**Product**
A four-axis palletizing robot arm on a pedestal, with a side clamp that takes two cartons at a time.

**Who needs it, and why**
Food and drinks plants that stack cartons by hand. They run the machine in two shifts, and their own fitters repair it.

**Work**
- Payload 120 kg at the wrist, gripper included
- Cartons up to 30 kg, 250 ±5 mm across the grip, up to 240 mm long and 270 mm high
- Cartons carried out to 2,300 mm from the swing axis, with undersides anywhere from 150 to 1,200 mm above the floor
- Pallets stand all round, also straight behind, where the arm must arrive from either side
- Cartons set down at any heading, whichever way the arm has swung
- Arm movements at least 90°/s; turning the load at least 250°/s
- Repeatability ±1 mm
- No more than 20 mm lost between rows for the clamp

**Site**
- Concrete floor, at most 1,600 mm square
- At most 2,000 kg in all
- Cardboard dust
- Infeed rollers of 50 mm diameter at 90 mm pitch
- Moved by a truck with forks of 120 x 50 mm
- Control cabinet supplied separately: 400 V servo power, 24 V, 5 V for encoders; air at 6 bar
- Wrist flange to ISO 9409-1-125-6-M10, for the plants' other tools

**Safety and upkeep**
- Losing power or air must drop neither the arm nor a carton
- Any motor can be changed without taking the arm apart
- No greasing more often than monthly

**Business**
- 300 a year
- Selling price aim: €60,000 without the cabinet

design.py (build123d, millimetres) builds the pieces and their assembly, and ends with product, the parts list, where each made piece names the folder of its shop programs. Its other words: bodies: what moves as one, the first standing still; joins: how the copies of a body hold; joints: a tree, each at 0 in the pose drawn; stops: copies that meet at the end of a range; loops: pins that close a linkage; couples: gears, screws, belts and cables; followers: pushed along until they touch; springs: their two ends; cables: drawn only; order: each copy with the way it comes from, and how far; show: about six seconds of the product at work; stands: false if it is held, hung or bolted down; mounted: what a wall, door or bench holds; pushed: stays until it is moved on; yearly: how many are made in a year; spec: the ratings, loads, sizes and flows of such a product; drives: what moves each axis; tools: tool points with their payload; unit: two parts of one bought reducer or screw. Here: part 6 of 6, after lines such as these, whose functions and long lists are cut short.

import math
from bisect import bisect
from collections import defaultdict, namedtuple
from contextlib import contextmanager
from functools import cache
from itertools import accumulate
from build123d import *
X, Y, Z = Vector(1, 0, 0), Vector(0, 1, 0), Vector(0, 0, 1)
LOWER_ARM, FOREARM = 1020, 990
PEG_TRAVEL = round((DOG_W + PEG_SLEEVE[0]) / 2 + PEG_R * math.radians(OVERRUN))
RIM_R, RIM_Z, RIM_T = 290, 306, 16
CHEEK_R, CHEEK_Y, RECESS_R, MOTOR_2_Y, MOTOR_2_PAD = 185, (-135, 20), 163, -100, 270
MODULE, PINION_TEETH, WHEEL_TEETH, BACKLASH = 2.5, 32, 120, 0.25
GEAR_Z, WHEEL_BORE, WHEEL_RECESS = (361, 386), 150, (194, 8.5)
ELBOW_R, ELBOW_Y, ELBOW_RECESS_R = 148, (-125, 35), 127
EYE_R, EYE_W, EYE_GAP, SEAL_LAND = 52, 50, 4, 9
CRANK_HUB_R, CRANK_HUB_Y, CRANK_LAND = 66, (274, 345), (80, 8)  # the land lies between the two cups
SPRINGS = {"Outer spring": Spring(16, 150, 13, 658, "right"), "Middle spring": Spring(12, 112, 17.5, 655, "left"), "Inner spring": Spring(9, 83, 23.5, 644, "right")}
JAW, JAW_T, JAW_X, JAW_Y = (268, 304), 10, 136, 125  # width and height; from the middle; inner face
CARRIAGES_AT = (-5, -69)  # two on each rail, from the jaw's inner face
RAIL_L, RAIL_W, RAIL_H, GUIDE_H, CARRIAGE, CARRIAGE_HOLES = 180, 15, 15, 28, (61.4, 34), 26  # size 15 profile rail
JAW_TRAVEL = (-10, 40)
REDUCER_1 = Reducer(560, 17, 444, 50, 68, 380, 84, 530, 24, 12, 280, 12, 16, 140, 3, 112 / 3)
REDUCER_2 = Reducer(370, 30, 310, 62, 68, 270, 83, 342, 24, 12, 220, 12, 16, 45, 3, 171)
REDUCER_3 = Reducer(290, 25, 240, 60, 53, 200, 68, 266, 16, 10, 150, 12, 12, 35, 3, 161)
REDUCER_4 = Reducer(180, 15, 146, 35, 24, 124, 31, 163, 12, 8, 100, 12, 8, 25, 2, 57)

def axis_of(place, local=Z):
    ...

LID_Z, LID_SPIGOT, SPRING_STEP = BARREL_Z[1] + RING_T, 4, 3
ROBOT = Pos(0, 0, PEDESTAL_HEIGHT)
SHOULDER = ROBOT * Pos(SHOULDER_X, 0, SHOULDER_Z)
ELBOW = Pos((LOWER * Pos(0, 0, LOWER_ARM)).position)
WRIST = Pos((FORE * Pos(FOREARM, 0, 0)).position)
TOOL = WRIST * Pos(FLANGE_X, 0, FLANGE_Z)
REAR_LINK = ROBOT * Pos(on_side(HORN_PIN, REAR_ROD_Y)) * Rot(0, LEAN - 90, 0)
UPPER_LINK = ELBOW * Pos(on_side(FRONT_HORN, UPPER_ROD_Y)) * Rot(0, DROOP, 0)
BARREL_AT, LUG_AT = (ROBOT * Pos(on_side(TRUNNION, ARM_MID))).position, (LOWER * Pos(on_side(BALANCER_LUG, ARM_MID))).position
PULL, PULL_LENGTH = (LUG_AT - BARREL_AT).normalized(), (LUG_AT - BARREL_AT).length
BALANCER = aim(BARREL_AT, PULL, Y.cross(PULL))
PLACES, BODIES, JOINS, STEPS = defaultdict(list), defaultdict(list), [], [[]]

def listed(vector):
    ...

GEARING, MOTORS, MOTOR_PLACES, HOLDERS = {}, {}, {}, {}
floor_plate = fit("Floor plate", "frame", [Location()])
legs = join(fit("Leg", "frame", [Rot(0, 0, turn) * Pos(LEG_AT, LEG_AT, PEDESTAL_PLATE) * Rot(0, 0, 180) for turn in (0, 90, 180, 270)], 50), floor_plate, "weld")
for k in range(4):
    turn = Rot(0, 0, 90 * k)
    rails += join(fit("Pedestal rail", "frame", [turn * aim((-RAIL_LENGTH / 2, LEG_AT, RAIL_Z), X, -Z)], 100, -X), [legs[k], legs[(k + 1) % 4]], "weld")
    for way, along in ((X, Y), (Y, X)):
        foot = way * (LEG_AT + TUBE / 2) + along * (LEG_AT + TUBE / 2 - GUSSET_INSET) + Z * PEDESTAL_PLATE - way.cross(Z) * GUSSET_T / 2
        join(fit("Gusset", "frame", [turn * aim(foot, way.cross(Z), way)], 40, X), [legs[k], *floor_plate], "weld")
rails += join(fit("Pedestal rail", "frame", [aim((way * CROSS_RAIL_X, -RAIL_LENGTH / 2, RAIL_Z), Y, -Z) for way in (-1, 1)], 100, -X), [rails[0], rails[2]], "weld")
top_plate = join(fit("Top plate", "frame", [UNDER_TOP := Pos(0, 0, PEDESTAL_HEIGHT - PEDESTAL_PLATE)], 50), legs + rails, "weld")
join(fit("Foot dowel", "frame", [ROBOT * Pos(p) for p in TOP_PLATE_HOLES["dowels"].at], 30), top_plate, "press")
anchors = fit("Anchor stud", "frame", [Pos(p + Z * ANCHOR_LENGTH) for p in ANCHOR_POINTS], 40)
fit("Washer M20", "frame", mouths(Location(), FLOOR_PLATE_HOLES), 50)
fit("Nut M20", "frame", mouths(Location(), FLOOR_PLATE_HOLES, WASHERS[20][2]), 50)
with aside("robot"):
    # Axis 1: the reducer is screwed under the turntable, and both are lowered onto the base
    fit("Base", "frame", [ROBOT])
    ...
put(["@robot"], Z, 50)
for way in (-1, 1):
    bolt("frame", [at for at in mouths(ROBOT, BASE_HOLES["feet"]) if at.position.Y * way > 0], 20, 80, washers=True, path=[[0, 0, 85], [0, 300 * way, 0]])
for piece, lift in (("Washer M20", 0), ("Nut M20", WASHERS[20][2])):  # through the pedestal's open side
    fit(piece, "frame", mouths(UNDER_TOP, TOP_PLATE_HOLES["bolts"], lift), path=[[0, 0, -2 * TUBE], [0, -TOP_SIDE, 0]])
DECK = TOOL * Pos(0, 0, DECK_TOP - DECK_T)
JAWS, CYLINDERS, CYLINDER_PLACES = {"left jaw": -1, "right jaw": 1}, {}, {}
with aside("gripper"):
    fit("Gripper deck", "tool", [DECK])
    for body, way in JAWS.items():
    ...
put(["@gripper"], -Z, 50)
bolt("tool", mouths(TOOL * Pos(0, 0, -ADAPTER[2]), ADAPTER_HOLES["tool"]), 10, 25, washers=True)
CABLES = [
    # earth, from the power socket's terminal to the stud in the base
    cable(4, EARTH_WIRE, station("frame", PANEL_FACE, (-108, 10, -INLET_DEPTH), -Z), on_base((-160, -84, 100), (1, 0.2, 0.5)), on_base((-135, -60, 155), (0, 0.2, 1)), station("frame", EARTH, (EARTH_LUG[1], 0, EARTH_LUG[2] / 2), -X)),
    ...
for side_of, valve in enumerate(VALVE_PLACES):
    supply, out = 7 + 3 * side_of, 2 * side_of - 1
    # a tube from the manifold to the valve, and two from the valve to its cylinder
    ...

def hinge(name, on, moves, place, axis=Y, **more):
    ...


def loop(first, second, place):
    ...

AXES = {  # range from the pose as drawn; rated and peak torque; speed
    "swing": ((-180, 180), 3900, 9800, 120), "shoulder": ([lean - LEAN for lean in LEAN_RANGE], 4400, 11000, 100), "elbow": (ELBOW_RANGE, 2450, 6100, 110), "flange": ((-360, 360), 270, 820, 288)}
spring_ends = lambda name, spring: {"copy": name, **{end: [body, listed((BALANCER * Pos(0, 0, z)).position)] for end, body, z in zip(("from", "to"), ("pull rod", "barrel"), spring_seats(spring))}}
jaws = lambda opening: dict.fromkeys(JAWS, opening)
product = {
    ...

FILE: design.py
    "joints": [
        hinge("swing", "frame", "turntable", ROBOT * Pos(0, 0, RIM_Z), Z, range=AXES["swing"][0]),
        hinge("shoulder", "turntable", "lower arm", SHOULDER * Pos(0, CHEEK_Y[1], 0), range=AXES["shoulder"][0], after={"elbow": 42}),
        hinge("elbow", "lower arm", "forearm", ELBOW * Pos(0, ELBOW_Y[1], 0), range=AXES["elbow"][0], after={"shoulder": 29}),
        hinge("wrist", "forearm", "wrist", WRIST),
        hinge("flange", "wrist", "tool", TOOL, Z, range=AXES["flange"][0]),
        hinge("bell crank", "lower arm", "bell crank", ELBOW * Pos(0, sum(CRANK_HUB_Y) / 2, 0)),
        hinge("rear rod", "turntable", "rear rod", REAR_LINK * Pos(0, EYE_W / 2, 0)),
        hinge("upper rod", "bell crank", "upper rod", UPPER_LINK * Pos(0, EYE_W / 2, 0)),
        hinge("balancer", "turntable", "barrel", BALANCER),
        {"name": "pull rod", "type": "slide", "on": "barrel", "moves": "pull rod", "at": listed((BALANCER * Pos(0, 0, LID_Z)).position), "axis": listed(PULL)},
        hinge("centre gear", "turntable", "centre gear", ROBOT * Pos(0, 0, GEAR_Z[0]), Z),
        {"name": "stop peg", "type": "slide", "on": "frame", "moves": "stop peg", "at": listed(SWING_STOP.position), "axis": listed(axis_of(SWING_STOP, Y)), "range": [-PEG_TRAVEL, PEG_TRAVEL]},
        hinge("swing rotor", "turntable", "swing rotor", MOTOR_PLACES["swing"], Z),
        hinge("shoulder rotor", "turntable", "shoulder rotor", MOTOR_PLACES["shoulder"]),
        hinge("elbow rotor", "forearm", "elbow rotor", MOTOR_PLACES["elbow"]),
        hinge("flange rotor", "wrist", "flange rotor", MOTOR_PLACES["flange"], Z),
        *({"name": jaw, "type": "slide", "on": "tool", "moves": jaw, "at": listed((DECK * Pos(way * JAW_X, sum(CARRIAGES_AT) / 2 - JAW_Y, -RAIL_H)).position), "axis": [0, -1, 0], "range": JAW_TRAVEL}
          for jaw, way in JAWS.items())],
    "stops": [{"joint": "stop peg", "at": way * PEG_TRAVEL, "between": ["Stop peg-1", "Stop spacer-1"]} for way in (-1, 1)],
    "followers": [{"joint": "stop peg", "between": ["Stop sleeve-1", "Turntable-1"], "pushed": True}],
    "loops": [loop("rear rod", "bell crank", REAR_LINK * Pos(LOWER_ARM, EYE_W / 2, 0)), loop("upper rod", "wrist", UPPER_LINK * Pos(FOREARM, EYE_W / 2, 0)), loop("pull rod", "lower arm", Pos(LUG_AT))],

    "couples": [
        {"follows": "centre gear", "drive": "swing", "ratio": -REDUCER_1.ratio, "between": GEARING["swing"], "unit": True},
        {"follows": "swing rotor", "drive": "centre gear", "ratio": -WHEEL_TEETH / PINION_TEETH, "between": ["Pinion-1", "Centre gear-1"]},
        *({"follows": f"{joint} rotor", "drive": joint, "ratio": way * reducer.ratio, "between": GEARING[joint], "unit": True}
          for joint, reducer, way in (("shoulder", REDUCER_2, 1), ("elbow", REDUCER_3, -1), ("flange", REDUCER_4, 1)))],
    # With Wahl's factor the springs see 250 MPa upright, 510 at 55 degrees of lean, 665 (35% of the wire's strength) on the bottom layer at 74, and 750 (40%) at 85.
    "springs": [spring_ends(f"{piece}-1", spring) for piece, spring in SPRINGS.items()],
    "drives": [*({"joint": joint, "by": MOTORS[joint], "rated": rated, "peak": peak, "speed": speed, "brake": True} for joint, (_, rated, peak, speed) in AXES.items()),
               *({"joint": jaw, "by": CYLINDERS[jaw], "rated": 950, "peak": 1050, "speed": 200} for jaw in JAWS)],  # 6 bar on the rod's side
    "tools": [{"on": "Tool flange-1", "at": listed(TOOL.position), "payload_kg": 120}],  # the gripper counts toward it
    # Supply rails, all from the controller's cabinet through the two sockets on the base:
    #   400 V servo drives 1 and 2, 14 A rated and 35 A peak each: power socket -> 4 x 2.5 mm2 -> power plugs of motors 1 and 2
    #   400 V servo drives 3 and 4, 9 and 4 A rated, 24 and 12 A peak: power socket -> conduit -> power plugs of motors 3 and 4
    #   earth: power socket -> stud in the base; turntable, forearm and wrist through each motor's own earth core and flange
    #   24 V 4 A, one brake output an axis: two more cores in each motor's power cable; the stop circuit cuts drives and brakes in two channels
    #   5 V 1 A and the encoder inputs of the four drives: signal socket -> shielded pairs -> encoder plugs
    #   3.6 V from the battery board, which keeps the encoders' turns while the cabinet is off: cell -> fuse -> diode -> signal socket -> encoder cables
    #   24 V 1 A, two outputs and seven inputs: signal socket -> conduit -> sensor box -> valve coils, cylinder switches, carton sensors and pressure switch
    #   air at 6 bar: inlet -> 8 mm tube in the conduit -> check valve -> manifold -> valves -> cylinders; a valve without current clamps, and the check valve keeps the grip if the air fails;
    #     the dump valve lets that air out before work on the jaws
    # The cabinet holds the fuses of the rails that it feeds.
    "cables": CABLES,
    "order": STEPS[0],
    "show": [
        {"move": {"shoulder": 12, "elbow": 14, **jaws(40)}, "seconds": 1.2},
        {"move": jaws(0), "seconds": 0.4},
        {"move": {"shoulder": -18, "elbow": 12}, "seconds": 1},
        {"move": {"swing": -90, "flange": 90}, "seconds": 1.2},
        {"move": {"shoulder": 30, "elbow": 8}, "seconds": 1.1},
        {"move": jaws(40), "seconds": 0.4},
        {"move": {"swing": 0, "shoulder": 0, "elbow": 0, "flange": 0, **jaws(0)}, "seconds": 1.5}],
    "stands": False,
    "mounted": ["Floor plate-1", *anchors],
    "spec": {"grams": 1595000, "mates": [["Tool flange-1", "PCD 125"]],
             "loads": [{"on": "Tool flange-1", "newtons": 1200, "way": [0, 0, -1], "at": listed(TOOL.position)}],
             "flows": [{"of": "air", "bar": 6, "in": listed((PLACES["Check valve"][0] * Pos(0, 0, 10)).position), "out": listed((outlet * Pos(0, 0, 1)).position), "bore": 5}
                       for outlet in PLACES["Air fitting"][-2:]]},
}
